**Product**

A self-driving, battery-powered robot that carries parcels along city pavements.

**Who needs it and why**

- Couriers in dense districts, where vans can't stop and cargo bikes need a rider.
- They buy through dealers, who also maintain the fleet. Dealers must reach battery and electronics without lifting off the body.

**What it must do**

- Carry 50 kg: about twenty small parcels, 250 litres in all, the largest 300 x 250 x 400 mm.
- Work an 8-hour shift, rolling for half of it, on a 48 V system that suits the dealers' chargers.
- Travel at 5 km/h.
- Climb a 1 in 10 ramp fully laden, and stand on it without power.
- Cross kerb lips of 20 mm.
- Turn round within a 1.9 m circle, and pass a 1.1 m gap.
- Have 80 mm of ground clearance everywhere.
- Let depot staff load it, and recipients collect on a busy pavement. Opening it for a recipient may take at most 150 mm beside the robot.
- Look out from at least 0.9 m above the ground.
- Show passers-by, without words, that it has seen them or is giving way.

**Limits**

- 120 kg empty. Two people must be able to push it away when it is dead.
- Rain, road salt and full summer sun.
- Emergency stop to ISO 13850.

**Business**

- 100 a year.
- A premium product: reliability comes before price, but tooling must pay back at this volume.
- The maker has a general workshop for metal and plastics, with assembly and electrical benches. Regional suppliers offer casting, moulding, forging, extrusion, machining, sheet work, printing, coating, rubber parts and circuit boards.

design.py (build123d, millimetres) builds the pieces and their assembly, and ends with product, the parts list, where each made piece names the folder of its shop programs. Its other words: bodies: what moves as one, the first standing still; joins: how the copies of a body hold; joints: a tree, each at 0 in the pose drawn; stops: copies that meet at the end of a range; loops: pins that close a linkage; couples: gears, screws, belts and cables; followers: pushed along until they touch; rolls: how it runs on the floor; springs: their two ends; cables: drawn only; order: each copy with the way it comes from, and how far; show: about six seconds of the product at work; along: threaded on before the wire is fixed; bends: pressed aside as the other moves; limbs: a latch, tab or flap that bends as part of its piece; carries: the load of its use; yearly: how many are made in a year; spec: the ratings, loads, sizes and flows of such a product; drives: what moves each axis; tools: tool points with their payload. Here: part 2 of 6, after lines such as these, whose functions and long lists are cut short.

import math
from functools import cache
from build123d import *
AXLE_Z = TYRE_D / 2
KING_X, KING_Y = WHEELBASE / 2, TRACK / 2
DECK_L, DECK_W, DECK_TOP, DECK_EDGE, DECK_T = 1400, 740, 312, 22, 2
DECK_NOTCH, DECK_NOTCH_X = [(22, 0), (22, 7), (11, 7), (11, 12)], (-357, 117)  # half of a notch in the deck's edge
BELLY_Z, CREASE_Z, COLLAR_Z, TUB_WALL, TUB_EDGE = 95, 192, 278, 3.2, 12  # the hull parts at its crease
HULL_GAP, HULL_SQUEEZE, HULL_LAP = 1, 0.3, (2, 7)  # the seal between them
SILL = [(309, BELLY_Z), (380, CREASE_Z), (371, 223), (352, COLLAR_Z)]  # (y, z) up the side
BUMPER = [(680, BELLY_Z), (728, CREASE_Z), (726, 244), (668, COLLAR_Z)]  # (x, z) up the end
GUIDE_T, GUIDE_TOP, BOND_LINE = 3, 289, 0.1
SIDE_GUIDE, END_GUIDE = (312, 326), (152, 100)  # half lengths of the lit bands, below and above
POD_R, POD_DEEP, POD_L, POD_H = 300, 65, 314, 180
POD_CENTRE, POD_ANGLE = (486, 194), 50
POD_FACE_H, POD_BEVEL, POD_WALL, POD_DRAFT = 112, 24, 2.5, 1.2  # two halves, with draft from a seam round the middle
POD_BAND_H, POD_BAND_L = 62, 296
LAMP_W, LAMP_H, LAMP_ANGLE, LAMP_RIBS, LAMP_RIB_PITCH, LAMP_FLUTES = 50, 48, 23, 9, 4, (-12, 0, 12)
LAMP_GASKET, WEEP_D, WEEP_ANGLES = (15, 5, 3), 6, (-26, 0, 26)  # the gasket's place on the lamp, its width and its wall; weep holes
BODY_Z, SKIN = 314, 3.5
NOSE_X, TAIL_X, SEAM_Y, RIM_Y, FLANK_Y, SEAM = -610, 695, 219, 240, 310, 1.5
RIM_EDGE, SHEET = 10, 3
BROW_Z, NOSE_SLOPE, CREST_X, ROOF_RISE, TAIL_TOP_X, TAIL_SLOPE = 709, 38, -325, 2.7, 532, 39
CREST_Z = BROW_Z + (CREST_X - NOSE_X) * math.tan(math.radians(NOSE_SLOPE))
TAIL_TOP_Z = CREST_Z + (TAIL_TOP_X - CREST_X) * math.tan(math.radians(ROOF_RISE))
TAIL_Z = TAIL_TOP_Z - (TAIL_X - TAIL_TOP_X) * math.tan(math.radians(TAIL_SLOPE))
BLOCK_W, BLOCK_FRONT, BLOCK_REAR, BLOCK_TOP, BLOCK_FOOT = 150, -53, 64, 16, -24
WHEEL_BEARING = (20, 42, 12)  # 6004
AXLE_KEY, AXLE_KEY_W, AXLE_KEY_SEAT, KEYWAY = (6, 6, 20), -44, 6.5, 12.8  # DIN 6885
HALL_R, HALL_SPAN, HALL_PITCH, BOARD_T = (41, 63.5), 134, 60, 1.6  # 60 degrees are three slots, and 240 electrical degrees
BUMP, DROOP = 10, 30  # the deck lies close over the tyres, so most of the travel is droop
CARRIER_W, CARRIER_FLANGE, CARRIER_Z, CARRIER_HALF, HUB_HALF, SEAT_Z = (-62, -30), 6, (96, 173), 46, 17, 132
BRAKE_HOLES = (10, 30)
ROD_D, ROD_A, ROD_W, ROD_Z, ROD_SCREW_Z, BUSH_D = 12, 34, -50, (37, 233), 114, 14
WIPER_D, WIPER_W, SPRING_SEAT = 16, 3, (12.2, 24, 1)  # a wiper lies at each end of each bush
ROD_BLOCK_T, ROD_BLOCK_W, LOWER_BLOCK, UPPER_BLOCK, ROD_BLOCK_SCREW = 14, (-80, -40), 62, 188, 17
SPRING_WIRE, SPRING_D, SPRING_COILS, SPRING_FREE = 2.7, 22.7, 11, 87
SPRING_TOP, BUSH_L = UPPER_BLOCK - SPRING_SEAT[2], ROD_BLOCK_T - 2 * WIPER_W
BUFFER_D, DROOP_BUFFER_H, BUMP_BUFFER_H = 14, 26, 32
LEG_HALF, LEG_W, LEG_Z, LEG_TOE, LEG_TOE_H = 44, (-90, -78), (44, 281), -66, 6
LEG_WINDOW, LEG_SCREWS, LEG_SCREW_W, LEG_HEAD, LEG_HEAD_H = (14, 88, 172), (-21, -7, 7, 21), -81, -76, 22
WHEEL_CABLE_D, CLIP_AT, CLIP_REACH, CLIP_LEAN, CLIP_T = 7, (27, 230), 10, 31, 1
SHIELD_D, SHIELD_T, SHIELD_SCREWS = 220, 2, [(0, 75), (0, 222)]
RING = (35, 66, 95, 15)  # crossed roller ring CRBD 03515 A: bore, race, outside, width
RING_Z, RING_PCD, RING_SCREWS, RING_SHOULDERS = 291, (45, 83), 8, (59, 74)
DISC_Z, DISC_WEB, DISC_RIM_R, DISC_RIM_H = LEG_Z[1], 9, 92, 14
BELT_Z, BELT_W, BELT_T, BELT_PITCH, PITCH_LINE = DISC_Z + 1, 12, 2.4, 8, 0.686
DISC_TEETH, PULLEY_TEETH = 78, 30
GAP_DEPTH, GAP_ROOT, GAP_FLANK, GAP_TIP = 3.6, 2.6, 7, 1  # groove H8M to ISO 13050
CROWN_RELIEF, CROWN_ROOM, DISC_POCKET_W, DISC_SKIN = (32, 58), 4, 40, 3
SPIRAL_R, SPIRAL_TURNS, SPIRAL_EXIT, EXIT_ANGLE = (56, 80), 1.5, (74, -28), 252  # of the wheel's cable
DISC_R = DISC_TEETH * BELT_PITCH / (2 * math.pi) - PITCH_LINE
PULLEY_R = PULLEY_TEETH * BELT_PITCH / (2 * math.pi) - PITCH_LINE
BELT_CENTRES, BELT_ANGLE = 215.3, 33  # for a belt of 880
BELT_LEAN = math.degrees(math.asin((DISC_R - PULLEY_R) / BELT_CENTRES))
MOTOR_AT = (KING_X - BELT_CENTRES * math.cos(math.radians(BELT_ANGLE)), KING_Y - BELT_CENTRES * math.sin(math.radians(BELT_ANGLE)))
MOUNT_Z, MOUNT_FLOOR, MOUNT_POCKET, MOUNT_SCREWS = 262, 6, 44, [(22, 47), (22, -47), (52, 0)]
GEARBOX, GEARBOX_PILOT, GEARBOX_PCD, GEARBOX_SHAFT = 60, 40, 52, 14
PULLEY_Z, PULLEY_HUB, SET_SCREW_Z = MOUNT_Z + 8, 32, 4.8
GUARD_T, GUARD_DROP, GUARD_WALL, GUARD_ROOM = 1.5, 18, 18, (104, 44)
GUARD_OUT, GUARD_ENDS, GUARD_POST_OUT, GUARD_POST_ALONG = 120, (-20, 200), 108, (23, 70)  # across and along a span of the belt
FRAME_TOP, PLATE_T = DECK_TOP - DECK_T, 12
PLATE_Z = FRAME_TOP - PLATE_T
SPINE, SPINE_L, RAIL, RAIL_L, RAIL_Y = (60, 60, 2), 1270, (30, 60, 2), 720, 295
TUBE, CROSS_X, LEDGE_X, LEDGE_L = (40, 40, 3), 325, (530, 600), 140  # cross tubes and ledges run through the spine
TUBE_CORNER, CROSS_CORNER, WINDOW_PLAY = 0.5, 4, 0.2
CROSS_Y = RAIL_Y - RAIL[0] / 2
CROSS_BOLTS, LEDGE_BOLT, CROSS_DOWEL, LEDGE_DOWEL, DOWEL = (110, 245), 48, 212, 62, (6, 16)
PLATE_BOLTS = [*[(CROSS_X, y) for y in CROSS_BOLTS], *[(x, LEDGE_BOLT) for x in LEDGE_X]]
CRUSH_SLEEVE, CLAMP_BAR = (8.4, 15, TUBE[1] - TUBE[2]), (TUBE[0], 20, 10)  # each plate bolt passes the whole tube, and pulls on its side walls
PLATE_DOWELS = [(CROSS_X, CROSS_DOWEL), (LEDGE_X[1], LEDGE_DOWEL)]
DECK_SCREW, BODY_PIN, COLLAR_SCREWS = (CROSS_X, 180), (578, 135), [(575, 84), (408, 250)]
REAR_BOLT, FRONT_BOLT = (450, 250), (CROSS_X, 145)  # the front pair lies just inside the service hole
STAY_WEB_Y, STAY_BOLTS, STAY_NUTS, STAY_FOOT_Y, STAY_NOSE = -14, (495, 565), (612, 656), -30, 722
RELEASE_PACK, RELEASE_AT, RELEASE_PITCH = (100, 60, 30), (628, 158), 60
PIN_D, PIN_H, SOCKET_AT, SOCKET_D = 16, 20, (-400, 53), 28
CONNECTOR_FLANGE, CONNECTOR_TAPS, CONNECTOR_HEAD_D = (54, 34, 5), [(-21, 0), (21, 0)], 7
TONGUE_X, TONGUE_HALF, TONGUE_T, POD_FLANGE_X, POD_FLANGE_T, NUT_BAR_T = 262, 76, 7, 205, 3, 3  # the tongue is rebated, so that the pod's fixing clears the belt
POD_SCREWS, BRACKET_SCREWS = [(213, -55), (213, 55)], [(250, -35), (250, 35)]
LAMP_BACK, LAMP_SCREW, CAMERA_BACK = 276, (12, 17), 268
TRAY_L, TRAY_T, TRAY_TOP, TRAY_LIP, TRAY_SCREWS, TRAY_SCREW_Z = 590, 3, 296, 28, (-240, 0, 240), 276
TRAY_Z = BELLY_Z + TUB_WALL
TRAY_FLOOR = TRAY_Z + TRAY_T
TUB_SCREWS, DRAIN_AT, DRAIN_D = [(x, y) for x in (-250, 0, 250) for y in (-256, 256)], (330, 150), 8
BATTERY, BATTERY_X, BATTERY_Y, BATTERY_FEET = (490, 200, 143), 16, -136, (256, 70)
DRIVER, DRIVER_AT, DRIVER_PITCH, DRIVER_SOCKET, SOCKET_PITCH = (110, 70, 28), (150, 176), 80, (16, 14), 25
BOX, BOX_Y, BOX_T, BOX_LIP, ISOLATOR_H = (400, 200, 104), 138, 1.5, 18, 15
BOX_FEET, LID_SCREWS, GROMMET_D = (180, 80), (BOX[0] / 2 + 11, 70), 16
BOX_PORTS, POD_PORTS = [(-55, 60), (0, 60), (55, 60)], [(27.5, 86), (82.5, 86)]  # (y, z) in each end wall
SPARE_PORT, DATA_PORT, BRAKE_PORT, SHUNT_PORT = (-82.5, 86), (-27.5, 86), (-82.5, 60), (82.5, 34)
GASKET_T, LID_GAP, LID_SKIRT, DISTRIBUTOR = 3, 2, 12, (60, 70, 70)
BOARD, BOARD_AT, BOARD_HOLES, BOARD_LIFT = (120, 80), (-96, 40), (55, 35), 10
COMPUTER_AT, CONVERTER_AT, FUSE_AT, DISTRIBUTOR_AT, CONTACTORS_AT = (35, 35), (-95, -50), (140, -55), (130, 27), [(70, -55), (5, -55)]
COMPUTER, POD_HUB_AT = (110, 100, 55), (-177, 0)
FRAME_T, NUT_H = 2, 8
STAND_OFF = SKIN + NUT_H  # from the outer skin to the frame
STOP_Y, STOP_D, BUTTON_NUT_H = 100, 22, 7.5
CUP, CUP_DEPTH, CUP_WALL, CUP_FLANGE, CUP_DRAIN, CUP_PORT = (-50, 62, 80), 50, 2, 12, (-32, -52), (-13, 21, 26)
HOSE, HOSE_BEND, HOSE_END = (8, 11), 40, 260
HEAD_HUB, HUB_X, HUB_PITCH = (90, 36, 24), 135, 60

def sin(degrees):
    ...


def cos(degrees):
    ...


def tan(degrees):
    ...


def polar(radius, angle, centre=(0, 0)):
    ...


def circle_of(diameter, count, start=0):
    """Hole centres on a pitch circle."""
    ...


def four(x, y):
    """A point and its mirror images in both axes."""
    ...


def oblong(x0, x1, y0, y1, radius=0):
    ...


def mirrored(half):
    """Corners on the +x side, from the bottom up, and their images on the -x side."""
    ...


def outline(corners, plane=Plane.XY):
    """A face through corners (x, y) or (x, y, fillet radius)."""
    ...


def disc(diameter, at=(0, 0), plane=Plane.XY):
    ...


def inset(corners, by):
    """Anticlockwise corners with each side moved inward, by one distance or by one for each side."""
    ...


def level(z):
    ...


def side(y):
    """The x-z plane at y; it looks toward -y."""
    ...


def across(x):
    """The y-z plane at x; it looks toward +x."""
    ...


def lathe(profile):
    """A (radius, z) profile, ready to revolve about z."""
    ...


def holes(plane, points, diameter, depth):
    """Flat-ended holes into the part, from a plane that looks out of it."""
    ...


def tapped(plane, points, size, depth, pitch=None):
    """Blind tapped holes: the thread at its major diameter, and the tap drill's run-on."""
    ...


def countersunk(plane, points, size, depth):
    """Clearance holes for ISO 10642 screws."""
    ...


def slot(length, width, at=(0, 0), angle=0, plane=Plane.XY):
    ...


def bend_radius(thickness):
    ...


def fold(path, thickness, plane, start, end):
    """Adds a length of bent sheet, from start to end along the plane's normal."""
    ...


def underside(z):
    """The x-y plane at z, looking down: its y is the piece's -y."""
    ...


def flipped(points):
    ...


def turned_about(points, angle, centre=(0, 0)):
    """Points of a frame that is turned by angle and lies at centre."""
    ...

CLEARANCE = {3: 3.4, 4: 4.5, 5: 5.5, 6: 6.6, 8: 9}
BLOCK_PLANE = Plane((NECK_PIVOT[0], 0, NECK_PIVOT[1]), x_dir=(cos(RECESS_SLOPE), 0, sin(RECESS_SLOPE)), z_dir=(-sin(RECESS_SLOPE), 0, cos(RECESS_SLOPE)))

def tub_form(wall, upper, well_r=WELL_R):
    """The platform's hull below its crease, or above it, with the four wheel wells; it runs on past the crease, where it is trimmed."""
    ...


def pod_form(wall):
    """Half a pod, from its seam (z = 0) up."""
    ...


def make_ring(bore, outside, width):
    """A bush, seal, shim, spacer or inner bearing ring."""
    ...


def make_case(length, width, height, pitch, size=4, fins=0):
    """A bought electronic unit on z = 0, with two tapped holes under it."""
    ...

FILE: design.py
# ================================================================ suspension and steering: the steering axis is z, outboard is +y
CARRIER_FACE = oblong(-CARRIER_HALF, CARRIER_HALF, CARRIER_Z[0], CARRIER_Z[1], 3)
CARRIER_BODY = mirrored([(ROD_A - 12, AXLE_Z - HUB_HALF, 4.5), (ROD_A - 12, CARRIER_Z[0], 2), (CARRIER_HALF, CARRIER_Z[0], 3), (CARRIER_HALF, SEAT_Z, 1), (HUB_HALF, SEAT_Z, 4.5), (HUB_HALF, AXLE_Z + HUB_HALF, 6)])
RODS = [(-ROD_A, ROD_W), (ROD_A, ROD_W)]
BRAKE_SCREWS = [(a, AXLE_Z + z) for a, z in four(*BRAKE_HOLES)]
ROD_SCREWS = [(a, ROD_SCREW_Z) for a, _ in RODS]


@cache
def make_carrier():
    """Holds axle, brake and the two guide rods."""
    with BuildPart() as carrier:
        extrude(outline(CARRIER_FACE, side(CARRIER_W[1])), amount=CARRIER_FLANGE)
        extrude(outline(CARRIER_BODY, side(CARRIER_W[1])), amount=CARRIER_W[1] - CARRIER_W[0])
        holes(side(CARRIER_W[0]), [(0, AXLE_Z)], WHEEL_BEARING[0], 40)
        extrude(outline(oblong(0, KEYWAY, AXLE_Z - AXLE_KEY[0] / 2, AXLE_Z + AXLE_KEY[0] / 2), side(CARRIER_W[1])), amount=40, mode=Mode.SUBTRACT)
        holes(side(CARRIER_W[1] - CARRIER_FLANGE), BRAKE_SCREWS, CLEARANCE[5], CARRIER_FLANGE)
        holes(level(SEAT_Z), RODS, ROD_D, SEAT_Z - CARRIER_Z[0])
        holes(side(CARRIER_W[0]), ROD_SCREWS, 4, ROD_W - CARRIER_W[0])
    return carrier.part


ROD_BLOCK = [(-LEG_HALF, ROD_BLOCK_W[0], 0), (LEG_HALF, ROD_BLOCK_W[0], 0), (LEG_HALF, ROD_BLOCK_W[1], 10), (-LEG_HALF, ROD_BLOCK_W[1], 10)]
ROD_BLOCK_TAPS = [(a, -ROD_BLOCK_T / 2) for a in (-ROD_BLOCK_SCREW, ROD_BLOCK_SCREW)]


@cache
def make_rod_block():
    """The rods slide in its bushes; with one block above the carrier and one below, they can't cock. Its face toward the carrier is z = 0."""
    with BuildPart() as block:
        extrude(outline(ROD_BLOCK), amount=-ROD_BLOCK_T)
        holes(level(0), RODS, BUSH_D, ROD_BLOCK_T)
        for z in (0, WIPER_W - ROD_BLOCK_T):
            holes(level(z), RODS, WIPER_D, WIPER_W)
        holes(level(0), [(0, ROD_W)], 4, ROD_BLOCK_T)
        tapped(side(ROD_BLOCK_W[0]), ROD_BLOCK_TAPS, 6, 13)
    return block.part


@cache
def make_spring():
    # a coil of round wire, drawn as its envelope
    with BuildPart() as spring:
        revolve(lathe(oblong(SPRING_D / 2 - SPRING_WIRE, SPRING_D / 2, 0, SPRING_TOP - SEAT_Z)), Axis.Z)
    return spring.part


@cache
def make_buffer(height):
    with BuildPart() as buffer:
        revolve(lathe([(0, -8), (2, -8), (2, 0), (BUFFER_D / 2, 0), (BUFFER_D / 2 - 2, height, 2), (0, height)]), Axis.Z)
    return buffer.part


BLOCK_LEVELS = (LOWER_BLOCK - ROD_BLOCK_T / 2, UPPER_BLOCK + ROD_BLOCK_T / 2)
LEG_HOLES = [(a, z) for z in BLOCK_LEVELS for a in (-ROD_BLOCK_SCREW, ROD_BLOCK_SCREW)]
LEG_FACE = [(-LEG_HALF, LEG_Z[0], 5), (LEG_HALF, LEG_Z[0], 5), (LEG_HALF, LEG_Z[1]), (-LEG_HALF, LEG_Z[1])]
LEG_SLOT = oblong(-LEG_WINDOW[0], LEG_WINDOW[0], *LEG_WINDOW[1:], 12)
LEG_GROOVES = [oblong(-LEG_HALF - 6, LEG_HALF + 6, z - ROD_BLOCK_T / 2 - 0.03, z + ROD_BLOCK_T / 2 + 0.03) for z in BLOCK_LEVELS]
LEG_TOPS = [(a, LEG_SCREW_W) for a in LEG_SCREWS]
LEG_TAPS = [*SHIELD_SCREWS, *mirrored([CLIP_AT])]


@cache
def make_leg():
    with BuildPart() as leg:
        extrude(outline(LEG_FACE, side(LEG_W[1])), amount=LEG_W[1] - LEG_W[0])
        for w, height in ((LEG_HEAD, LEG_HEAD_H), (LEG_TOE, LEG_TOE_H)):
            extrude(outline(oblong(-LEG_HALF, LEG_HALF, LEG_Z[1] - height, LEG_Z[1]), side(w)), amount=w - LEG_W[1])
        extrude([outline(groove, side(LEG_W[1])) for groove in LEG_GROOVES], amount=LEG_W[1] - ROD_BLOCK_W[0], mode=Mode.SUBTRACT)
        extrude(outline(LEG_SLOT, side(LEG_W[1])), amount=20, mode=Mode.SUBTRACT)
        countersunk(side(LEG_W[0]), LEG_HOLES, 6, 12)
        holes(side(LEG_W[0]), LEG_TAPS, 4, 12)
        tapped(level(LEG_Z[1]), LEG_TOPS, 6, 13)
    return leg.part


@cache
def make_cable_clip():
    """A P-clip on z = 0, about its screw; the cable runs along y."""
    r = WHEEL_CABLE_D / 2
    with BuildPart() as clip:
        extrude(outline(oblong(-5, CLIP_REACH, -5, 5)), amount=2 * CLIP_T)
        extrude(disc(2 * (r + CLIP_T), (CLIP_REACH, r + CLIP_T), side(0)), amount=4.9, both=True)
        holes(side(-5), [(CLIP_REACH, r + CLIP_T)], 2 * r, 10)
        holes(level(2 * CLIP_T), [(0, 0)], CLEARANCE[4], 2 * CLIP_T)
    return clip.part


@cache
def make_shield():
    """Closes the wheel's inboard side, down to the leg's foot; drawn about the axle's place, with y up."""
    with BuildPart() as shield:
        extrude(disc(SHIELD_D), amount=SHIELD_T)
        extrude(outline(oblong(-SHIELD_D, SHIELD_D, -SHIELD_D, LEG_Z[0] - AXLE_Z)), amount=SHIELD_T, mode=Mode.SUBTRACT)
        windows = [oblong(-LEG_HALF - 0.5, LEG_HALF + 0.5, z - AXLE_Z - ROD_BLOCK_T / 2 - 0.5, z - AXLE_Z + ROD_BLOCK_T / 2 + 0.5, 0.5) for z in BLOCK_LEVELS] + [oblong(-10, 10, -DROOP - 10, BUMP + 22, 9)]
        extrude([outline(w) for w in windows], amount=SHIELD_T, mode=Mode.SUBTRACT)
        holes(level(SHIELD_T), [(a, z - AXLE_Z) for a, z in SHIELD_SCREWS], CLEARANCE[4], SHIELD_T)
    return shield.part


INNER_RING_HOLES, OUTER_RING_HOLES = (circle_of(pcd, RING_SCREWS, 22.5) for pcd in RING_PCD)
DISC_BOSS, DISC_SPIGOT, DISC_SPIGOT_H = RING_SHOULDERS[0], RING[0] - 0.04, 3
DISC_FLOOR, DISC_TOP = DISC_Z + DISC_WEB, DISC_Z + DISC_RIM_H
DISC_RELIEF = oblong(-CROWN_RELIEF[0], CROWN_RELIEF[0], -CROWN_RELIEF[1], CROWN_RELIEF[1], 10.5)
DISC_POCKET = mirrored([(86, DISC_POCKET_W, 10.5), (40, 84, 30)])
CABLE_SLOTS = [((way * x, y), 90 + way * (EXIT_ANGLE - 90)) for x, y in [polar(12, EXIT_ANGLE, SPIRAL_EXIT)] for way in (-1, 1)]  # one for each hand
CABLE_SLOT = (46, 10)


def toothed(radius, teeth):
    """A pulley's outline: each gap has a round root, two flanks and rounded tips."""
    centre = radius - GAP_DEPTH + GAP_ROOT
    apex = centre - GAP_ROOT / sin(GAP_FLANK)
    mouth = (radius - apex) * tan(GAP_FLANK)
    tip = math.sqrt(radius ** 2 - mouth ** 2)
    gap = [(tip, -mouth, GAP_TIP), (apex, 0, GAP_ROOT), (tip, mouth, GAP_TIP)]
    return [corner for k in range(teeth) for corner in turned_about(gap, 360 * k / teeth)]


@cache
def make_steering_disc():
    """The leg's head, and the large 8M pulley. The wheel's cable lies coiled in its top; its underside is relieved over the tyre's crown."""
    with BuildPart() as part:
        extrude(outline(toothed(DISC_R, DISC_TEETH), level(DISC_Z)), amount=DISC_RIM_H)
        holes(level(DISC_TOP), [(0, 0)], 2 * DISC_RIM_R, DISC_TOP - DISC_FLOOR)
        extrude(disc(DISC_BOSS, plane=level(DISC_FLOOR)), amount=RING_Z - DISC_FLOOR)
        extrude(disc(DISC_SPIGOT, plane=level(RING_Z)), amount=DISC_SPIGOT_H)
        extrude(outline(DISC_RELIEF, level(DISC_Z)), amount=CROWN_ROOM, mode=Mode.SUBTRACT)
        extrude(outline(DISC_POCKET, level(DISC_Z)), amount=DISC_WEB - DISC_SKIN, mode=Mode.SUBTRACT)
        extrude([slot(*CABLE_SLOT, at, angle, level(DISC_Z)) for at, angle in CABLE_SLOTS], amount=DISC_WEB, mode=Mode.SUBTRACT)
        countersunk(level(DISC_FLOOR), LEG_TOPS, 6, DISC_WEB)
        countersunk(underside(DISC_Z + CROWN_ROOM), INNER_RING_HOLES, 4, DISC_WEB)
    return part.part


@cache
def make_steering_ring(outer):
    bore, race, outside, width = RING
    with BuildPart() as ring:
        add(make_ring(race + 0.6, outside, width) if outer else make_ring(bore, race, width))
        holes(level(width), OUTER_RING_HOLES if outer else INNER_RING_HOLES, 4, width)
    return ring.part


GEARBOX_HOLES = circle_of(GEARBOX_PCD, 4, 45)
MOUNT_FOOT = [(-32, -32, 6), (10, -56, 6), (34, -56, 14), (60, -22, 20), (60, 22, 20), (34, 56, 14), (10, 56, 6), (-32, 32, 6)]
MOUNT_ROOM = [(-60, -70), (12, -70), (12, -MOUNT_POCKET), (MOUNT_POCKET, -MOUNT_POCKET * tan(30), 40), (MOUNT_POCKET, MOUNT_POCKET * tan(30), 40), (12, MOUNT_POCKET), (12, 70), (-60, 70)]


@cache
def make_motor_mount():
    """Hangs the steering gearmotor under the corner plate; +x is away from the wheel."""
    with BuildPart() as mount:
        extrude(outline(MOUNT_FOOT, level(MOUNT_Z)), amount=PLATE_Z - MOUNT_Z)
        extrude(outline(MOUNT_ROOM, level(MOUNT_Z + MOUNT_FLOOR)), amount=40, mode=Mode.SUBTRACT)
        holes(level(MOUNT_Z + MOUNT_FLOOR), [(0, 0)], GEARBOX_PILOT, MOUNT_FLOOR)
        holes(level(MOUNT_Z + MOUNT_FLOOR), GEARBOX_HOLES, CLEARANCE[5], MOUNT_FLOOR)
        tapped(level(PLATE_Z), MOUNT_SCREWS, 6, 14)
    return mount.part


@cache
def make_steering_gearmotor():
    """Planetary gearbox, brushless motor and encoder, hanging from z = 0."""
    half = GEARBOX / 2
    with BuildPart() as motor:
        revolve(lathe([(0, -155), (22, -155), (22, -136), (26, -136), (26, -62), (half, -62), (half, 0), (GEARBOX_PILOT / 2 - 0.02, 0), (GEARBOX_PILOT / 2 - 0.02, 3), (8.5, 3), (8.5, -10), (0, -10)]), Axis.Z)
        extrude(outline(oblong(-half, half, -half, half, 8), level(-78)), amount=16)
        holes(level(0), GEARBOX_HOLES, 5, 12)
    return motor.part


@cache
def make_steering_output():
    with BuildPart() as shaft:
        revolve(lathe([(0, -9.9), (8.45, -9.9), (8.45, 8), (GEARBOX_SHAFT / 2, 8), (GEARBOX_SHAFT / 2, 30), (0, 30)]), Axis.Z)
        extrude(outline(oblong(0, 9, -2.5, 2.5), level(10)), amount=18)
    return shaft.part


@cache
def make_pulley():
    """On the gearbox shaft's shoulder, z = 0."""
    teeth = BELT_Z - PULLEY_Z
    with BuildPart() as pulley:
        extrude(outline(toothed(PULLEY_R, PULLEY_TEETH), level(teeth - 0.5)), amount=BELT_W + 1.5)
        extrude([disc(2 * PULLEY_R + 7, plane=level(z)) for z in (teeth - 1.5, teeth + BELT_W + 1)], amount=1)
        extrude(disc(PULLEY_HUB), amount=teeth)
        holes(level(30), [(0, 0)], GEARBOX_SHAFT + 0.02, 30)
        holes(side(-PULLEY_HUB / 2), [(0, SET_SCREW_Z)], 5, PULLEY_HUB / 2)
        extrude(outline(oblong(0, 9.3, -2.5, 2.5)), amount=30, mode=Mode.SUBTRACT)
    return pulley.part


@cache
def make_belt():
    """About the steering axis; the small pulley lies on +x."""
    # the belt's teeth are left off
    def loop(more):
        big, small = ([Vector(*polar(r + more, a, (x, 0))) for a in angles] for r, x, angles in
                      ((DISC_R, 0, (90 - BELT_LEAN, 180, 270 + BELT_LEAN)), (PULLEY_R, BELT_CENTRES, (BELT_LEAN - 90, 0, 90 - BELT_LEAN))))
        return Face(Wire([Edge.make_three_point_arc(*big), Edge.make_line(big[2], small[0]), Edge.make_three_point_arc(*small), Edge.make_line(small[2], big[0])]))
    with BuildPart() as belt:
        extrude(loop(BELT_T), amount=BELT_W, dir=(0, 0, 1))
        extrude(loop(0.02), amount=BELT_W, dir=(0, 0, 1), mode=Mode.SUBTRACT)
    return belt.part


def both_spans(points):
    """Points along and across one span of the belt, and their images on the other."""
    points = turned_about(points, -BELT_LEAN)
    return [*flipped(points), *points[::-1]]


GUARD_Z = PLATE_Z - GUARD_DROP - GUARD_T
GUARD_POSTS = both_spans([(along, GUARD_POST_OUT) for along in GUARD_POST_ALONG])


@cache
def make_belt_guard():
    """A tray under both spans, which keeps fingers and stones out of the nips; round the disc only the belt's smooth back is bare."""
    (start, end), edge = GUARD_ENDS, GUARD_OUT - 5
    with BuildPart() as guard:
        fold([(edge - 5, GUARD_Z), (GUARD_OUT, GUARD_Z), (GUARD_OUT, GUARD_Z + GUARD_WALL)], GUARD_T, across(0).rotated((0, 0, -BELT_LEAN)), start, end)
        mirror(about=Plane.XZ)
        extrude(outline(both_spans([(start, edge - 30), (start, edge), (end, edge), (end, edge - 30)]), level(GUARD_Z)), amount=GUARD_T)
        for x, radius in zip((0, BELT_CENTRES), GUARD_ROOM):
            holes(level(GUARD_Z + GUARD_T), [(x, 0)], 2 * radius, GUARD_T)
        holes(level(GUARD_Z + GUARD_T), GUARD_POSTS, CLEARANCE[4], GUARD_T)
    return guard.part


# ================================================================ frame
def box_tube(section, length, corner=TUBE_CORNER):
    """Along x, about its middle."""
    width, height, wall = section
    x, y = width / 2, height / 2
    with BuildPart() as tube:
        extrude(outline(oblong(-x, x, -y, y, corner), across(0)), amount=length / 2, both=True)
        extrude(outline(oblong(wall - x, x - wall, wall - y, y - wall, max(corner - wall, 0)), across(0)), amount=length / 2, both=True, mode=Mode.SUBTRACT)
    return tube.part


RIVET_NUT_D, SLEEVE_HOLE_D, DOWEL_SLIP = 9, 16, DOWEL[0] + 0.02
SPINE_Z, CROSS_Z = FRAME_TOP - SPINE[1] / 2, PLATE_Z - TUBE[1] / 2
TUBE_WINDOW = inset(oblong(-TUBE[0] / 2, TUBE[0] / 2, -TUBE[1] / 2, TUBE[1] / 2, CROSS_CORNER), -WINDOW_PLAY / 2)
SPINE_WINDOWS = [turned_about(TUBE_WINDOW, 0, (way * x, CROSS_Z - SPINE_Z)) for way in (-1, 1) for x in (CROSS_X, *LEDGE_X)]
SPINE_HOLES = [(way * x, 0) for way in (1, -1) for x in STAY_BOLTS]
RAIL_HOLES = [(x, TRAY_SCREW_Z - FRAME_TOP + RAIL[1] / 2) for x in TRAY_SCREWS]
CROSS_HOLES, CROSS_DOWELS, LEDGE_HOLES, LEDGE_DOWELS = (mirrored([(y, 0) for y in places]) for places in (CROSS_BOLTS, [CROSS_DOWEL], [LEDGE_BOLT], [LEDGE_DOWEL]))


@cache
def make_spine():
    with BuildPart() as spine:
        add(box_tube(SPINE, SPINE_L))
        extrude([outline(w, side(0)) for w in SPINE_WINDOWS], amount=SPINE[0], both=True, mode=Mode.SUBTRACT)
        holes(underside(-SPINE[1] / 2), SPINE_HOLES, RIVET_NUT_D, SPINE[2])
    return spine.part


@cache
def make_side_rail():
    with BuildPart() as rail:
        add(box_tube(RAIL, RAIL_L))
        holes(side(-RAIL[0] / 2), RAIL_HOLES, RIVET_NUT_D, RAIL[2])
    return rail.part


def bolted_tube(length, bolts, dowels):
    """Bolt and dowel holes in the top wall, and holes for the crush sleeves under them; all are drilled in the welded frame."""
    with BuildPart() as tube:
        add(box_tube(TUBE, length, CROSS_CORNER))
        holes(level(TUBE[1] / 2), bolts, CLEARANCE[8], TUBE[2])
        holes(level(TUBE[1] / 2), dowels, DOWEL_SLIP, TUBE[2])
        holes(underside(-TUBE[1] / 2), bolts, SLEEVE_HOLE_D, TUBE[2])
    return tube.part


@cache
def make_cross_tube():
    return bolted_tube(2 * CROSS_Y, CROSS_HOLES, CROSS_DOWELS)


@cache
def make_ledge():
    return bolted_tube(LEDGE_L, LEDGE_HOLES, LEDGE_DOWELS)


@cache
def make_clamp_bar():
    """Lies across a tube's underside, from one side wall to the other."""
    length, width, height = CLAMP_BAR
    with BuildPart() as bar:
        Box(length, width, height)
        holes(level(height / 2), [(0, 0)], CLEARANCE[8], height)
    return bar.part


def on_pod(points):
    return turned_about(points, POD_ANGLE, POD_CENTRE)


PLATE_INNER, PLATE_OUTER = SPINE[0] / 2 + 6.5, CROSS_Y - 6  # clear of the welds
PLATE_OUTLINE = [(305, 86, 5), (395, 72, 20), (490, 72, 20), (510, PLATE_INNER, 5), (630, PLATE_INNER, 5), (630, 190, 30), (664, 240, 30),
                 *on_pod([(198, -TONGUE_HALF, 10), (TONGUE_X, -TONGUE_HALF, 5), (TONGUE_X, TONGUE_HALF, 5), (130, TONGUE_HALF, 20)]), (440, PLATE_OUTER, 20), (305, PLATE_OUTER, 5)]
PLATE_WINDOWS = [[(455, 100, 12), (552, 84, 12), (552, 190, 12), (505, 220, 12), (398, 220, 12), (398, 150, 12)], oblong(348, 385, 190, 235, 10),
                 on_pod([(128, 56, 8), (192, -22, 8), (192, 56, 8)]), on_pod(oblong(205, 243, -42, 42, 10))]
TONGUE_REBATE = on_pod(oblong(POD_FLANGE_X - 2, TONGUE_X + 12, -TONGUE_HALF - 12, TONGUE_HALF + 12))
CABLE_GROOVE, CABLE_GROOVE_AT, CABLE_GROOVE_DEPTH = (80, 9), (KING_X - SPIRAL_R[0], KING_Y - 42), 8  # leads the wheel's cable over its own coils and the belt
TENSION_SLOTS = turned_about(MOUNT_SCREWS, 180 + BELT_ANGLE, MOTOR_AT)
PLATE_TAPS = {8: [*PLATE_BOLTS, REAR_BOLT, FRONT_BOLT, BODY_PIN], 5: [DECK_SCREW, *COLLAR_SCREWS], 4: on_pod(BRACKET_SCREWS) + turned_about(GUARD_POSTS, 180 + BELT_ANGLE, (KING_X, KING_Y))}
RING_HOLES = turned_about(OUTER_RING_HOLES, 0, (KING_X, KING_Y))
RING_LIP_D, SEAL_ROOM, TENSION, SLOT_HEAD, SLOT_SUNK = 70, 0.5, 6, 12, 4


@cache
def make_corner_plate_a():
    """Carries steering ring, steering motor and pod, at the right rear and the left front."""
    top = level(FRAME_TOP)
    with BuildPart() as plate:
        extrude(outline(PLATE_OUTLINE, level(PLATE_Z)), amount=PLATE_T)
        extrude([outline(w, top) for w in PLATE_WINDOWS], amount=-PLATE_T, mode=Mode.SUBTRACT)
        holes(level(RING_Z + RING[3]), [(KING_X, KING_Y)], RING[2], PLATE_T)
        holes(level(RING_Z + RING[3] + SEAL_ROOM), [(KING_X, KING_Y)], RING_SHOULDERS[1], SEAL_ROOM)
        holes(top, [(KING_X, KING_Y)], RING_LIP_D, PLATE_T)
        extrude(slot(*CABLE_GROOVE, CABLE_GROOVE_AT, 90, level(PLATE_Z)), amount=CABLE_GROOVE_DEPTH, mode=Mode.SUBTRACT)
        extrude(outline(TONGUE_REBATE, level(PLATE_Z)), amount=PLATE_T - TONGUE_T, mode=Mode.SUBTRACT)
        holes(top, PLATE_DOWELS, DOWEL[0], PLATE_T)
        countersunk(top, RING_HOLES, 4, PLATE_T)
        for width, depth in ((CLEARANCE[6], PLATE_T), (SLOT_HEAD, SLOT_SUNK)):
            extrude([slot(width + TENSION, width, p, BELT_ANGLE, top) for p in TENSION_SLOTS], amount=-depth, mode=Mode.SUBTRACT)
        for size, points in PLATE_TAPS.items():
            holes(top, points, size, PLATE_T)
        holes(top, on_pod(POD_SCREWS), CLEARANCE[4], PLATE_T)
    return plate.part


@cache
def make_corner_plate_b():
    with BuildPart() as plate:
        add(mirror(make_corner_plate_a(), Plane.XZ, mode=Mode.PRIVATE))
    return plate.part


PINS_AT = [BODY_PIN, (-BODY_PIN[0], -BODY_PIN[1])]
BODY_BOLTS = [(x, way * y) for x, y in (REAR_BOLT, (-FRONT_BOLT[0], FRONT_BOLT[1])) for way in (1, -1)]
CUP_PLANE = Plane(BLOCK_PLANE.from_local_coords((0, 0, BLOCK_FOOT - SKIN - SHEET)), x_dir=BLOCK_PLANE.x_dir, z_dir=-BLOCK_PLANE.z_dir)
HOSE_TOP, HOSE_KNEE = (CUP_PLANE.from_local_coords((CUP_DRAIN[0], -CUP_DRAIN[1], CUP_DEPTH + z)) for z in (-2, 24))
HOSE_AT = (HOSE_KNEE.X, HOSE_KNEE.Y)
SOCKET_SCREWS, PLUG_SCREWS = (turned_about(CONNECTOR_TAPS, angle, SOCKET_AT) for angle in (0, 90))
DECK_CORNER, DECK_FLANGES, BELT_WINDOW, BELT_WINDOW_AT = [(696, 282), (595, 366)], (520, 270), (204, 132), (454, 149)
DECK_WINDOWS = [oblong(352, 556, -68, 68, 12), oblong(571, 655, -115, 115, 12), oblong(-556, -445, -68, 68, 12)]  # under the body's floor

@cache
def make_deck():
    x, y, edge = DECK_L / 2, DECK_W / 2, DECK_TOP - DECK_EDGE
    with BuildPart() as deck:
        extrude(outline(mirrored([*flipped(DECK_CORNER[::-1]), *DECK_CORNER]), level(FRAME_TOP)), amount=DECK_T)
        for plane, reach, half in ((across(0), y, DECK_FLANGES[0]), (side(0), x, DECK_FLANGES[1])):
            fold([(reach, edge), (reach, DECK_TOP), (reach - 10, DECK_TOP)], DECK_T, plane, -half, half)
            fold([(10 - reach, DECK_TOP), (-reach, DECK_TOP), (-reach, edge)], DECK_T, plane, -half, half)
        notch = lambda at: turned_about(mirrored(DECK_NOTCH), 0, (at, edge))
        extrude([outline(notch(at), side(0)) for at in DECK_NOTCH_X], amount=y, both=True, mode=Mode.SUBTRACT)
        extrude(outline(notch(0), across(0)), amount=x, both=True, mode=Mode.SUBTRACT)
        for y0, y1 in ((-262, -32), (32, 262)):  # battery and electronics are reached through these
            extrude(outline(oblong(-296, 296, y0, y1, 12), level(FRAME_TOP)), amount=DECK_T, mode=Mode.SUBTRACT)
        with BuildSketch(level(FRAME_TOP)), Locations(*four(*BELT_WINDOW_AT)):  # the belts are tensioned through these
            RectangleRounded(*BELT_WINDOW, 12)
        extrude(amount=DECK_T, mode=Mode.SUBTRACT)
        extrude([outline(w, level(FRAME_TOP)) for w in DECK_WINDOWS], amount=DECK_T, mode=Mode.SUBTRACT)
        holes(level(DECK_TOP), four(*DECK_SCREW), CLEARANCE[5], DECK_T)
        holes(level(DECK_TOP), BODY_BOLTS + PINS_AT, CLEARANCE[8], DECK_T)
        for points, diameter in (([SOCKET_AT], SOCKET_D + 0.4), ([HOSE_AT], HOSE[1] + 5), (SOCKET_SCREWS, CLEARANCE[3]), (PLUG_SCREWS, CONNECTOR_HEAD_D)):
            holes(level(DECK_TOP), points, diameter, DECK_T)
    return deck.part


PIN_NOSE, PIN_HOLE = [(4, PIN_H), (PIN_D / 2, 8), (PIN_D / 2, 0)], (0, 5)
PIN_STUD = [(3.2, -12), (4, -11.2), (4, -2), (3.1, -2), (3.1, 0), (PIN_D / 2, 0)]


@cache
def make_body_pin():
    with BuildPart() as pin:
        revolve(lathe([(0, -12), *PIN_STUD, *PIN_NOSE[-2::-1], (0, PIN_H)]), Axis.Z)
        holes(across(PIN_D / 2), [PIN_HOLE], 4, PIN_D)  # for a tommy bar
    return pin.part


ISOLATORS_AT = turned_about(four(*BOX_FEET), 0, (0, BOX_Y))
BATTERY_STUDS = turned_about(four(*BATTERY_FEET), 0, (BATTERY_X, BATTERY_Y))
DRIVER_HOLES = [(s * DRIVER_AT[0] + a * DRIVER_PITCH / 2, DRIVER_AT[1]) for s in (-1, 1) for a in (-1, 1)]
CLINCH_HOLE = {4: 5.4, 5: 6.4}
TRAY_Y = CROSS_Y - 1  # the rivet nuts' flanges lie between tray and rail


@cache
def make_tray():
    """Hangs between the side rails; a lip at each end carries the floor across."""
    back = TRAY_T + bend_radius(TRAY_T)
    end, lip_top, lip_half = TRAY_L / 2 + back, TRAY_Z + TRAY_LIP, TRAY_Y - back - TRAY_T
    with BuildPart() as tray:
        fold([(-TRAY_Y, TRAY_TOP), (-TRAY_Y, TRAY_Z), (TRAY_Y, TRAY_Z), (TRAY_Y, TRAY_TOP)], TRAY_T, across(0), -TRAY_L / 2, TRAY_L / 2)
        fold([(-end, lip_top), (-end, TRAY_Z), (end, TRAY_Z), (end, lip_top)], TRAY_T, side(0), -lip_half, lip_half)
        holes(side(-TRAY_Y), [(x, TRAY_SCREW_Z) for x in TRAY_SCREWS], CLEARANCE[6], 2 * TRAY_Y)
        holes(side(-TRAY_Y), DRIVER_HOLES, CLEARANCE[4], 2 * TRAY_Y)
        windows = [oblong(-80, 80, 125, 255, 15), *[oblong(way * x0, way * x1, z0, z1, 15) for way in (-1, 1) for x0, x1, z0, z1 in ((100, 270, 200, 255), (100, 270, 122, 154))]]
        extrude([outline(w, side(0)) for w in windows], amount=300, both=True, mode=Mode.SUBTRACT)
        extrude([outline(oblong(-155, 155, y0, y1, 15), level(TRAY_Z)) for y0, y1 in ((60, 220), (-50, 40))], amount=TRAY_T, mode=Mode.SUBTRACT)
        extrude(outline(oblong(BATTERY_X - 210, BATTERY_X + 210, -200, -70, 15), level(TRAY_Z)), amount=TRAY_T, mode=Mode.SUBTRACT)
        holes(level(TRAY_FLOOR), TUB_SCREWS, CLINCH_HOLE[5], TRAY_T)
        holes(level(TRAY_FLOOR), BATTERY_STUDS, 6, TRAY_T)
        holes(level(TRAY_FLOOR), ISOLATORS_AT, 5, TRAY_T)
    return tray.part


STAY_TOP = FRAME_TOP - SPINE[1] - 1
STAY_FEET = [(x, STAY_FOOT_Y) for x in STAY_NUTS]
STAY_SCREWS = [p for angle in (0, 180) for p in turned_about(STAY_FEET, angle)]
RELEASE_HOLES = turned_about([(-RELEASE_PITCH / 2, 0), (RELEASE_PITCH / 2, 0)], 0, RELEASE_AT)


@cache
def make_bumper_stay():
    """A gusset under the spine's end: it backs the bumper, and carries the end of the tub."""
    y, back = STAY_WEB_Y, 2 * FRAME_T
    heel, toe, nose = STAY_BOLTS[0] - 15, (STAY_NUTS[0] - 12, STAY_NUTS[1] + 12), STAY_NOSE - back
    web = [(toe[0], TRAY_Z + back), (toe[1] + 8, TRAY_Z + back), (nose, CREASE_Z - 4), (nose, STAY_TOP - 8), (nose - 8, STAY_TOP - back), (heel, STAY_TOP - back), (heel, STAY_TOP - 25)]
    with BuildPart() as stay:
        extrude(outline(web, side(y)), amount=-FRAME_T)
        fold([(16, STAY_TOP), (y, STAY_TOP), (y, STAY_TOP - 10)], FRAME_T, across(0), heel, SPINE_L / 2)
        fold([(STAY_FOOT_Y - 14, TRAY_Z), (y + FRAME_T, TRAY_Z), (y + FRAME_T, TRAY_Z + 10)], FRAME_T, across(0), *toe)
        fold([(nose - 6, y), (STAY_NOSE, y), (STAY_NOSE, 22)], FRAME_T, level(0), CREASE_Z + 10, STAY_TOP - 13)
        holes(level(STAY_TOP), [(x, 0) for x in STAY_BOLTS], CLEARANCE[6], FRAME_T)
        holes(level(TRAY_Z + FRAME_T), STAY_FEET, CLINCH_HOLE[5], FRAME_T)
        holes(side(y), RELEASE_HOLES, CLEARANCE[4], FRAME_T)
    return stay.part


# ================================================================ hull and light band
TUB_HOLES = TUB_SCREWS + STAY_SCREWS


@cache
def make_tub():
    with BuildPart() as tub:
        add(tub_form(0, False))
        add(tub_form(TUB_WALL, False), mode=Mode.SUBTRACT)
        split(bisect_by=level(CREASE_Z - HULL_GAP / 2), keep=Keep.BOTTOM)
        holes(level(TRAY_Z), TUB_HOLES, CLEARANCE[6], TUB_WALL)
        holes(level(TRAY_Z), four(*DRAIN_AT), DRAIN_D, TUB_WALL)  # spray runs out here
        holes(level(TRAY_Z), [HOSE_AT], 2 * DRAIN_D, TUB_WALL)  # and the neck's rain here
    return tub.part


COLLAR_QUARTER = [(642, 74, 6), (510, 74, 6), (510, 100, 6), (472, 136, 6), (426, 208, 6), (388, 222, 6), (388, 273, 6), (406, 273, 6), (406, 316, 6), (330, 332, 6)]
COLLAR_OPENING = mirrored([*flipped(COLLAR_QUARTER[::-1]), *COLLAR_QUARTER])
COLLAR_HOLES = [p for screw in COLLAR_SCREWS for p in four(*screw)]
REAR_HOLES = [(-50, 25), (50, 25), (-95, 25), (95, 25)]  # charge socket, key switch, rear camera and sonar


def on_slope(slope, angle):
    """On a slope of the collar that faces that way: y runs up it."""
    (a, z0), (b, z1) = slope
    return Rot(0, 0, angle) * Plane((a, 0, z0), x_dir=(0, 1, 0), z_dir=(z1 - z0, 0, a - b)).location


REAR_FACE = Plane(on_slope(BUMPER[1:3], 0))


@cache
def make_collar():
    with BuildPart() as collar:
        add(tub_form(0, True))
        add(tub_form(TUB_WALL, True), mode=Mode.SUBTRACT)
        split(bisect_by=level(CREASE_Z + HULL_GAP / 2))
        extrude(outline(COLLAR_OPENING, level(COLLAR_Z)), amount=-TUB_WALL - 1, mode=Mode.SUBTRACT)
        holes(level(COLLAR_Z), COLLAR_HOLES, CLEARANCE[5], TUB_WALL + 1)
        holes(REAR_FACE.offset(1), REAR_HOLES, STOP_D + 0.5, TUB_WALL + 2)
    return collar.part


@cache
def make_hull_seal():
    """A T section: its stem is squeezed in the joint of collar and tub, and its head laps both from inside."""
    thick, lap = HULL_LAP
    band = lambda upper, wall, z0, z1: (tub_form(wall, upper) & Pos(0, 0, CREASE_Z + (z0 + z1) / 2) * Box(1600, 900, abs(z1 - z0), mode=Mode.PRIVATE)) - tub_form(TUB_WALL + thick, upper)
    with BuildPart() as seal:
        for upper, way in ((False, -1), (True, 1)):
            add(band(upper, TUB_WALL, way * HULL_GAP / 2, way * lap))
        add(band(True, 0.5, -HULL_GAP / 2 - HULL_SQUEEZE, HULL_GAP / 2))
    return seal.part


def light_guide(slope, halves):
    """A strip of opal acrylic, lit along its top edge; it starts 3 above the foot of its slope."""
    (a, z0), (b, z1) = slope
    height = math.hypot(b - a, z1 - z0) * (GUIDE_TOP - z0) / (z1 - z0)
    with BuildPart() as guide:
        extrude(outline(mirrored([(halves[0], 3, 3), (halves[1], height, 3)])), amount=GUIDE_T)
    return guide.part


@cache
def make_side_guide():
    return light_guide(SILL[2:], SIDE_GUIDE)


@cache
def make_end_guide():
    return light_guide(BUMPER[2:], END_GUIDE)


@cache
def make_bar(length, width, height):
    """A light strip, or a bead of sealant."""
    with BuildPart() as bar:
        Box(length, width, height, align=(Align.CENTER, Align.CENTER, Align.MIN))
    return bar.part


# ================================================================ pods: about the centre of their arc, +x outward
POD_NOTCH = TONGUE_HALF + 12
POD_FLANGE = oblong(POD_FLANGE_X, POD_R - POD_DEEP + 10, -TONGUE_HALF, TONGUE_HALF, 5)


@cache
def make_pod_shell():
    """One mould makes both halves; the flange lies on the corner plate's tongue."""
    with BuildPart() as shell:
        add(pod_form(0))
        extrude(outline(POD_FLANGE, level(TONGUE_T / 2)), amount=POD_FLANGE_T)
        add(pod_form(POD_WALL), mode=Mode.SUBTRACT)
        extrude(outline(oblong(POD_FLANGE_X, POD_R - POD_DEEP + 10, -POD_NOTCH, POD_NOTCH)), amount=TONGUE_T / 2, taper=3, mode=Mode.SUBTRACT)
        extrude(outline(oblong(POD_R - 48, POD_R + 10, -POD_BAND_L / 2, POD_BAND_L / 2)), amount=POD_BAND_H / 2, taper=3, mode=Mode.SUBTRACT)
        holes(level(TONGUE_T / 2 + POD_FLANGE_T), POD_SCREWS, CLEARANCE[4], POD_FLANGE_T)
    return shell.part


WEEP_HOLES = [polar(POD_R - POD_DEEP / 2, angle) for angle in WEEP_ANGLES]


@cache
def make_pod_lower_shell():
    """The same moulding, with weep holes in what becomes its bottom."""
    with BuildPart() as shell:
        add(make_pod_shell())
        holes(level(POD_H / 2), WEEP_HOLES, WEEP_D, POD_WALL)
    return shell.part


WINDOW_R, WINDOW_H, WINDOW_SPAN = POD_R - POD_WALL - 0.8, POD_BAND_H + 12, 59.6
LAMP_SPAN, LAMP_HOLE_H = math.degrees((LAMP_W + 4) / (WINDOW_R - SHEET)), LAMP_H + 4


@cache
def make_pod_window():
    """A smoked strip for the camera, with a hole for each lamp."""
    with BuildPart() as window:
        revolve(lathe(oblong(WINDOW_R - SHEET, WINDOW_R, -WINDOW_H / 2, WINDOW_H / 2)).rotate(Axis.Z, -WINDOW_SPAN / 2), Axis.Z, WINDOW_SPAN)
        for angle in (-LAMP_ANGLE, LAMP_ANGLE):
            revolve(lathe(oblong(WINDOW_R - 5, POD_R, -LAMP_HOLE_H / 2, LAMP_HOLE_H / 2)).rotate(Axis.Z, angle - LAMP_SPAN / 2), Axis.Z, LAMP_SPAN, mode=Mode.SUBTRACT)
    return window.part


POD_TABS = [(-LAMP_ANGLE, LAMP_BACK), (0, CAMERA_BACK), (LAMP_ANGLE, LAMP_BACK)]


@cache
def make_pod_bracket():
    """Lies on the tongue, with a tab for each lamp and one for the camera."""
    foot, half = TONGUE_T / 2, 20
    edges = [p for angle, back in POD_TABS for p in turned_about([(back - 4, -half), (back - 4, half)], angle)]
    heel = [*turned_about([(254, half)], LAMP_ANGLE), (238, 60, 20), (242, 0, 20), (238, -60, 20), *turned_about([(254, -half)], -LAMP_ANGLE)]
    with BuildPart() as bracket:
        extrude(outline(edges + heel, level(foot)), amount=FRAME_T)
        for angle, back in POD_TABS:
            fold([(back - 10, foot), (back, foot), (back, LAMP_H / 2)], FRAME_T, Plane.XZ.rotated((0, 0, angle)), -half, half)
            holes(Plane.YZ.rotated((0, 0, angle)).offset(back), [(s * LAMP_SCREW[0], LAMP_SCREW[1]) for s in (-1, 1)], CLEARANCE[3], FRAME_T)
        holes(level(foot + FRAME_T), BRACKET_SCREWS, CLEARANCE[4], FRAME_T)
    return bracket.part


@cache
def make_nut_bar():
    with BuildPart() as bar:
        extrude(outline(oblong(POD_SCREWS[0][0] - 6, POD_SCREWS[0][0] + 6, -64, 64, 3)), amount=NUT_BAR_T)
        holes(level(NUT_BAR_T), POD_SCREWS, 4, NUT_BAR_T)
    return bar.part


@cache
def make_pod_lamp():
    with BuildPart() as lamp:
        extrude(outline(oblong(-LAMP_W / 2, LAMP_W / 2, -LAMP_H / 2, LAMP_H / 2, 6), across(0)), amount=POD_R - LAMP_BACK - 2)
        fillet(lamp.faces().sort_by(Axis.X)[-1].edges(), 2)
        face = POD_R - LAMP_BACK - 2
        ribs = [turned_about([(0, -1.5), (0, 1.5), (-0.7, 0)], 0, (face, (k - (LAMP_RIBS - 1) / 2) * LAMP_RIB_PITCH)) for k in range(LAMP_RIBS)]
        extrude([outline(rib, side(0)) for rib in ribs], amount=LAMP_W / 2 - 4, both=True, mode=Mode.SUBTRACT)
        flutes = [turned_about([(0, -1.5), (0, 1.5), (-0.9, 0)], 0, (face, y)) for y in LAMP_FLUTES]
        extrude([outline(flute) for flute in flutes], amount=LAMP_H / 2 - 4, both=True, mode=Mode.SUBTRACT)
        holes(across(6), [(s * LAMP_SCREW[0], LAMP_SCREW[1]) for s in (-1, 1)], 3, 6)
    return lamp.part


@cache
def make_lamp_gasket():
    """Foam tape round the lamp, drawn free; the window's hole squeezes it by a third."""
    start, width, wall = LAMP_GASKET
    x, y = LAMP_W / 2, LAMP_H / 2
    with BuildPart() as gasket:
        extrude(outline(oblong(-x - wall, x + wall, -y - wall, y + wall, 0.5), across(start)), amount=width)
        extrude(outline(oblong(-x, x, -y, y, 6), across(start)), amount=width, mode=Mode.SUBTRACT)
    return gasket.part


@cache
def make_pod_camera():
    with BuildPart() as camera:
        extrude(outline(oblong(-18, 18, -12, 24, 3), across(0)), amount=12)
        extrude(disc(14, (0, 4), across(12)), amount=11)
        holes(across(6), [(s * LAMP_SCREW[0], LAMP_SCREW[1]) for s in (-1, 1)], 3, 6)
    return camera.part


# ================================================================ battery and electronics
@cache
def make_battery():
    length, width, height = BATTERY
    with BuildPart() as battery:
        extrude(outline(oblong(-length / 2, length / 2, -width / 2, width / 2, 8)), amount=height)
        fillet(battery.faces().sort_by(Axis.Z)[-1].edges(), 5)
        extrude(outline(oblong(-length / 2 - 20, length / 2 + 20, 15 - width / 2, width / 2 - 15, 5)), amount=4)
        extrude(disc(26, (0, 80), across(length / 2)), amount=8)
        holes(level(4), four(*BATTERY_FEET), CLEARANCE[6], 4)
    return battery.part


BOX_UNITS = [(COMPUTER_AT, 70), (CONVERTER_AT, 80), (FUSE_AT, 40), (DISTRIBUTOR_AT, 40), *[(p, 30) for p in CONTACTORS_AT]]  # place and screw pitch
UNIT_HOLES = [(x + s * pitch / 2, y) for (x, y), pitch in BOX_UNITS for s in (-1, 1)] + [(POD_HUB_AT[0], POD_HUB_AT[1] + s * HUB_PITCH / 2) for s in (-1, 1)]
END_PORTS = [*BOX_PORTS, *POD_PORTS, SPARE_PORT, DATA_PORT, BRAKE_PORT]
BOARD_POSTS = turned_about(four(*BOARD_HOLES), 0, BOARD_AT)
BOX_RELIEF = bend_radius(BOX_T) + BOX_T + 0.5


@cache
def make_electronics_box():
    """A folded pan, with a lip at each end for the lid's screws. Its black walls shed the 42 W within, which the computer's fan carries to them."""
    x, y, height, back = BOX[0] / 2, BOX[1] / 2, BOX[2], BOX_RELIEF
    with BuildPart() as box:
        extrude(outline(oblong(back - x, x - back, back - y, y - back)), amount=BOX_T)
        for plane, reach, half, lip in ((side(0), x, y - back, True), (across(0), y, x - back, False)):
            top = [(reach, height - BOX_T), (reach + BOX_LIP, height - BOX_T)] if lip else [(reach, height)]
            path = [(reach - 10, 0), (reach, 0), *top]
            fold(path, BOX_T, plane, -half, half)
            fold([(-u, v) for u, v in path[::-1]], BOX_T, plane, -half, half)
        holes(across(x), END_PORTS, GROMMET_D, 2 * x)
        holes(across(BOX_T - x), [SHUNT_PORT], GROMMET_D, BOX_T)
        holes(level(height), four(*LID_SCREWS), CLINCH_HOLE[4], BOX_T)
        holes(level(BOX_T), four(*BOX_FEET), CLEARANCE[5], BOX_T)
        holes(level(BOX_T), UNIT_HOLES, CLEARANCE[4], BOX_T)
        holes(level(BOX_T), BOARD_POSTS, 4.2, BOX_T)
    return box.part


@cache
def make_box_lid():
    x, y = BOX[0] / 2 + BOX_LIP, BOX[1] / 2 + 5.5
    with BuildPart() as lid:
        fold([(y, BOX_T - LID_SKIRT), (y, BOX_T), (-y, BOX_T), (-y, BOX_T - LID_SKIRT)], BOX_T, across(0), -x, x)
        holes(level(BOX_T), four(*LID_SCREWS), CLEARANCE[4], BOX_T)
    return lid.part


@cache
def make_lid_gasket():
    """Drawn free, under z = 0; the lid's spacers let the walls squeeze it by a third."""
    x, y = BOX[0] / 2 + 6, BOX[1] / 2 + 2
    with BuildPart() as gasket:
        extrude(outline(oblong(-x, x, -y, y, 2)), amount=-GASKET_T)
        extrude(outline(oblong(12 - x, x - 12, 8 - y, y - 8, 2)), amount=-GASKET_T, mode=Mode.SUBTRACT)
    return gasket.part


@cache
def make_corner_driver():
    """Three keyed sockets at each end."""
    (length, _, height), (diameter, proud) = DRIVER, DRIVER_SOCKET
    with BuildPart() as driver:
        add(make_case(*DRIVER, DRIVER_PITCH, fins=7))
        for start in (length / 2, -length / 2 - proud):
            extrude([disc(diameter, (k * SOCKET_PITCH, height / 2), across(start)) for k in (-1, 0, 1)], amount=proud)
    return driver.part


@cache
def make_control_board():
    with BuildPart() as board:
        extrude(outline(oblong(-BOARD[0] / 2, BOARD[0] / 2, -BOARD[1] / 2, BOARD[1] / 2)), amount=BOARD_T)
        holes(level(BOARD_T), four(*BOARD_HOLES), 3.2, BOARD_T)
    return board.part


@cache
def make_computer():
    """With a fan let into its fins."""
    length, width, height = COMPUTER
    with BuildPart() as computer:
        add(make_case(length, width, height, BOX_UNITS[0][1], fins=9))
        extrude(outline(oblong(-30, 30, -30, 30, 4), level(height - 6)), amount=8)
        extrude(disc(57, plane=level(height + 2)) - disc(24, plane=level(height + 2)), amount=-10, mode=Mode.SUBTRACT)
    return computer.part


@cache
def make_contactor():
    with BuildPart() as contactor:
        add(make_case(46, 40, 12, 30))
        extrude(disc(38), amount=52)
        extrude([disc(7, (x, 0), level(52)) for x in (-10, 10)], amount=8)
        holes(underside(0), [(-15, 0), (15, 0)], 4, 8)
    return contactor.part


@cache
def make_grommet(sheet):
    """Its groove starts at z = 0."""
    r = GROMMET_D / 2
    with BuildPart() as grommet:
        revolve(lathe([(5.5, -2), (r, -2), (r + 1, 0), (r, 0), (r, sheet), (r + 2, sheet), (r + 2, sheet + 2), (5.5, sheet + 2)]), Axis.Z)
    return grommet.part


@cache
def make_floor_plug():
    """A blind grommet; its groove starts at z = 0."""
    r = GROMMET_D / 2
    with BuildPart() as plug:
        revolve(lathe([(0, -1.5), (r, -1.5), (r + 1, 0), (r, 0), (r, FRAME_T), (r + 1.5, FRAME_T), (r + 1, FRAME_T + 1.2), (0, FRAME_T + 1.2)]), Axis.Z)
    return plug.part


@cache
def make_body_socket():
    """Screwed to the deck's underside, z = 0."""
    with BuildPart() as socket:
        extrude(slot(*CONNECTOR_FLANGE[:2]), amount=-CONNECTOR_FLANGE[2])
        revolve(lathe([(0, -26), (11, -26), (SOCKET_D / 2, 0), (SOCKET_D / 2, DECK_T), (0, DECK_T)]), Axis.Z)
        holes(level(DECK_T), [(0, 0)], 20.2, 14)
        holes(level(0), CONNECTOR_TAPS, 3, CONNECTOR_FLANGE[2])
    return socket.part


@cache
def make_body_plug():
    """Screwed to the body's floor, whose top is z = 0; its insert floats."""
    with BuildPart() as plug:
        extrude(slot(*CONNECTOR_FLANGE[:2]), amount=CONNECTOR_FLANGE[2])
        revolve(lathe([(0, -15.5), (9, -15.5), (10, -14), (10, -FRAME_T), (SOCKET_D / 2, -FRAME_T), (SOCKET_D / 2, 0), (11, 26), (0, 26)]), Axis.Z)
        holes(underside(0), CONNECTOR_TAPS, 3, CONNECTOR_FLANGE[2])
    return plug.part


# ================================================================ body frame: bare 5052 sheet, welded
FRONT_X, REAR_X, WEB_Y = NOSE_X + STAND_OFF, TAIL_X - STAND_OFF, FLANK_Y - STAND_OFF
ROOF_PLANE = Plane((CREST_X, 0, CREST_Z), x_dir=(cos(ROOF_RISE), 0, sin(ROOF_RISE)), z_dir=(-sin(ROOF_RISE), 0, cos(ROOF_RISE)))
TAIL_PLANE = Plane(((TAIL_TOP_X + TAIL_X) / 2, 0, (TAIL_TOP_Z + TAIL_Z) / 2), x_dir=(cos(TAIL_SLOPE), 0, -sin(TAIL_SLOPE)), z_dir=(sin(TAIL_SLOPE), 0, cos(TAIL_SLOPE)))


def under_roof(x, depth):
    """(x, z) of a point that lies so deep under the roof."""
    return x, CREST_Z + (x - CREST_X) * tan(ROOF_RISE) - depth / cos(ROOF_RISE)
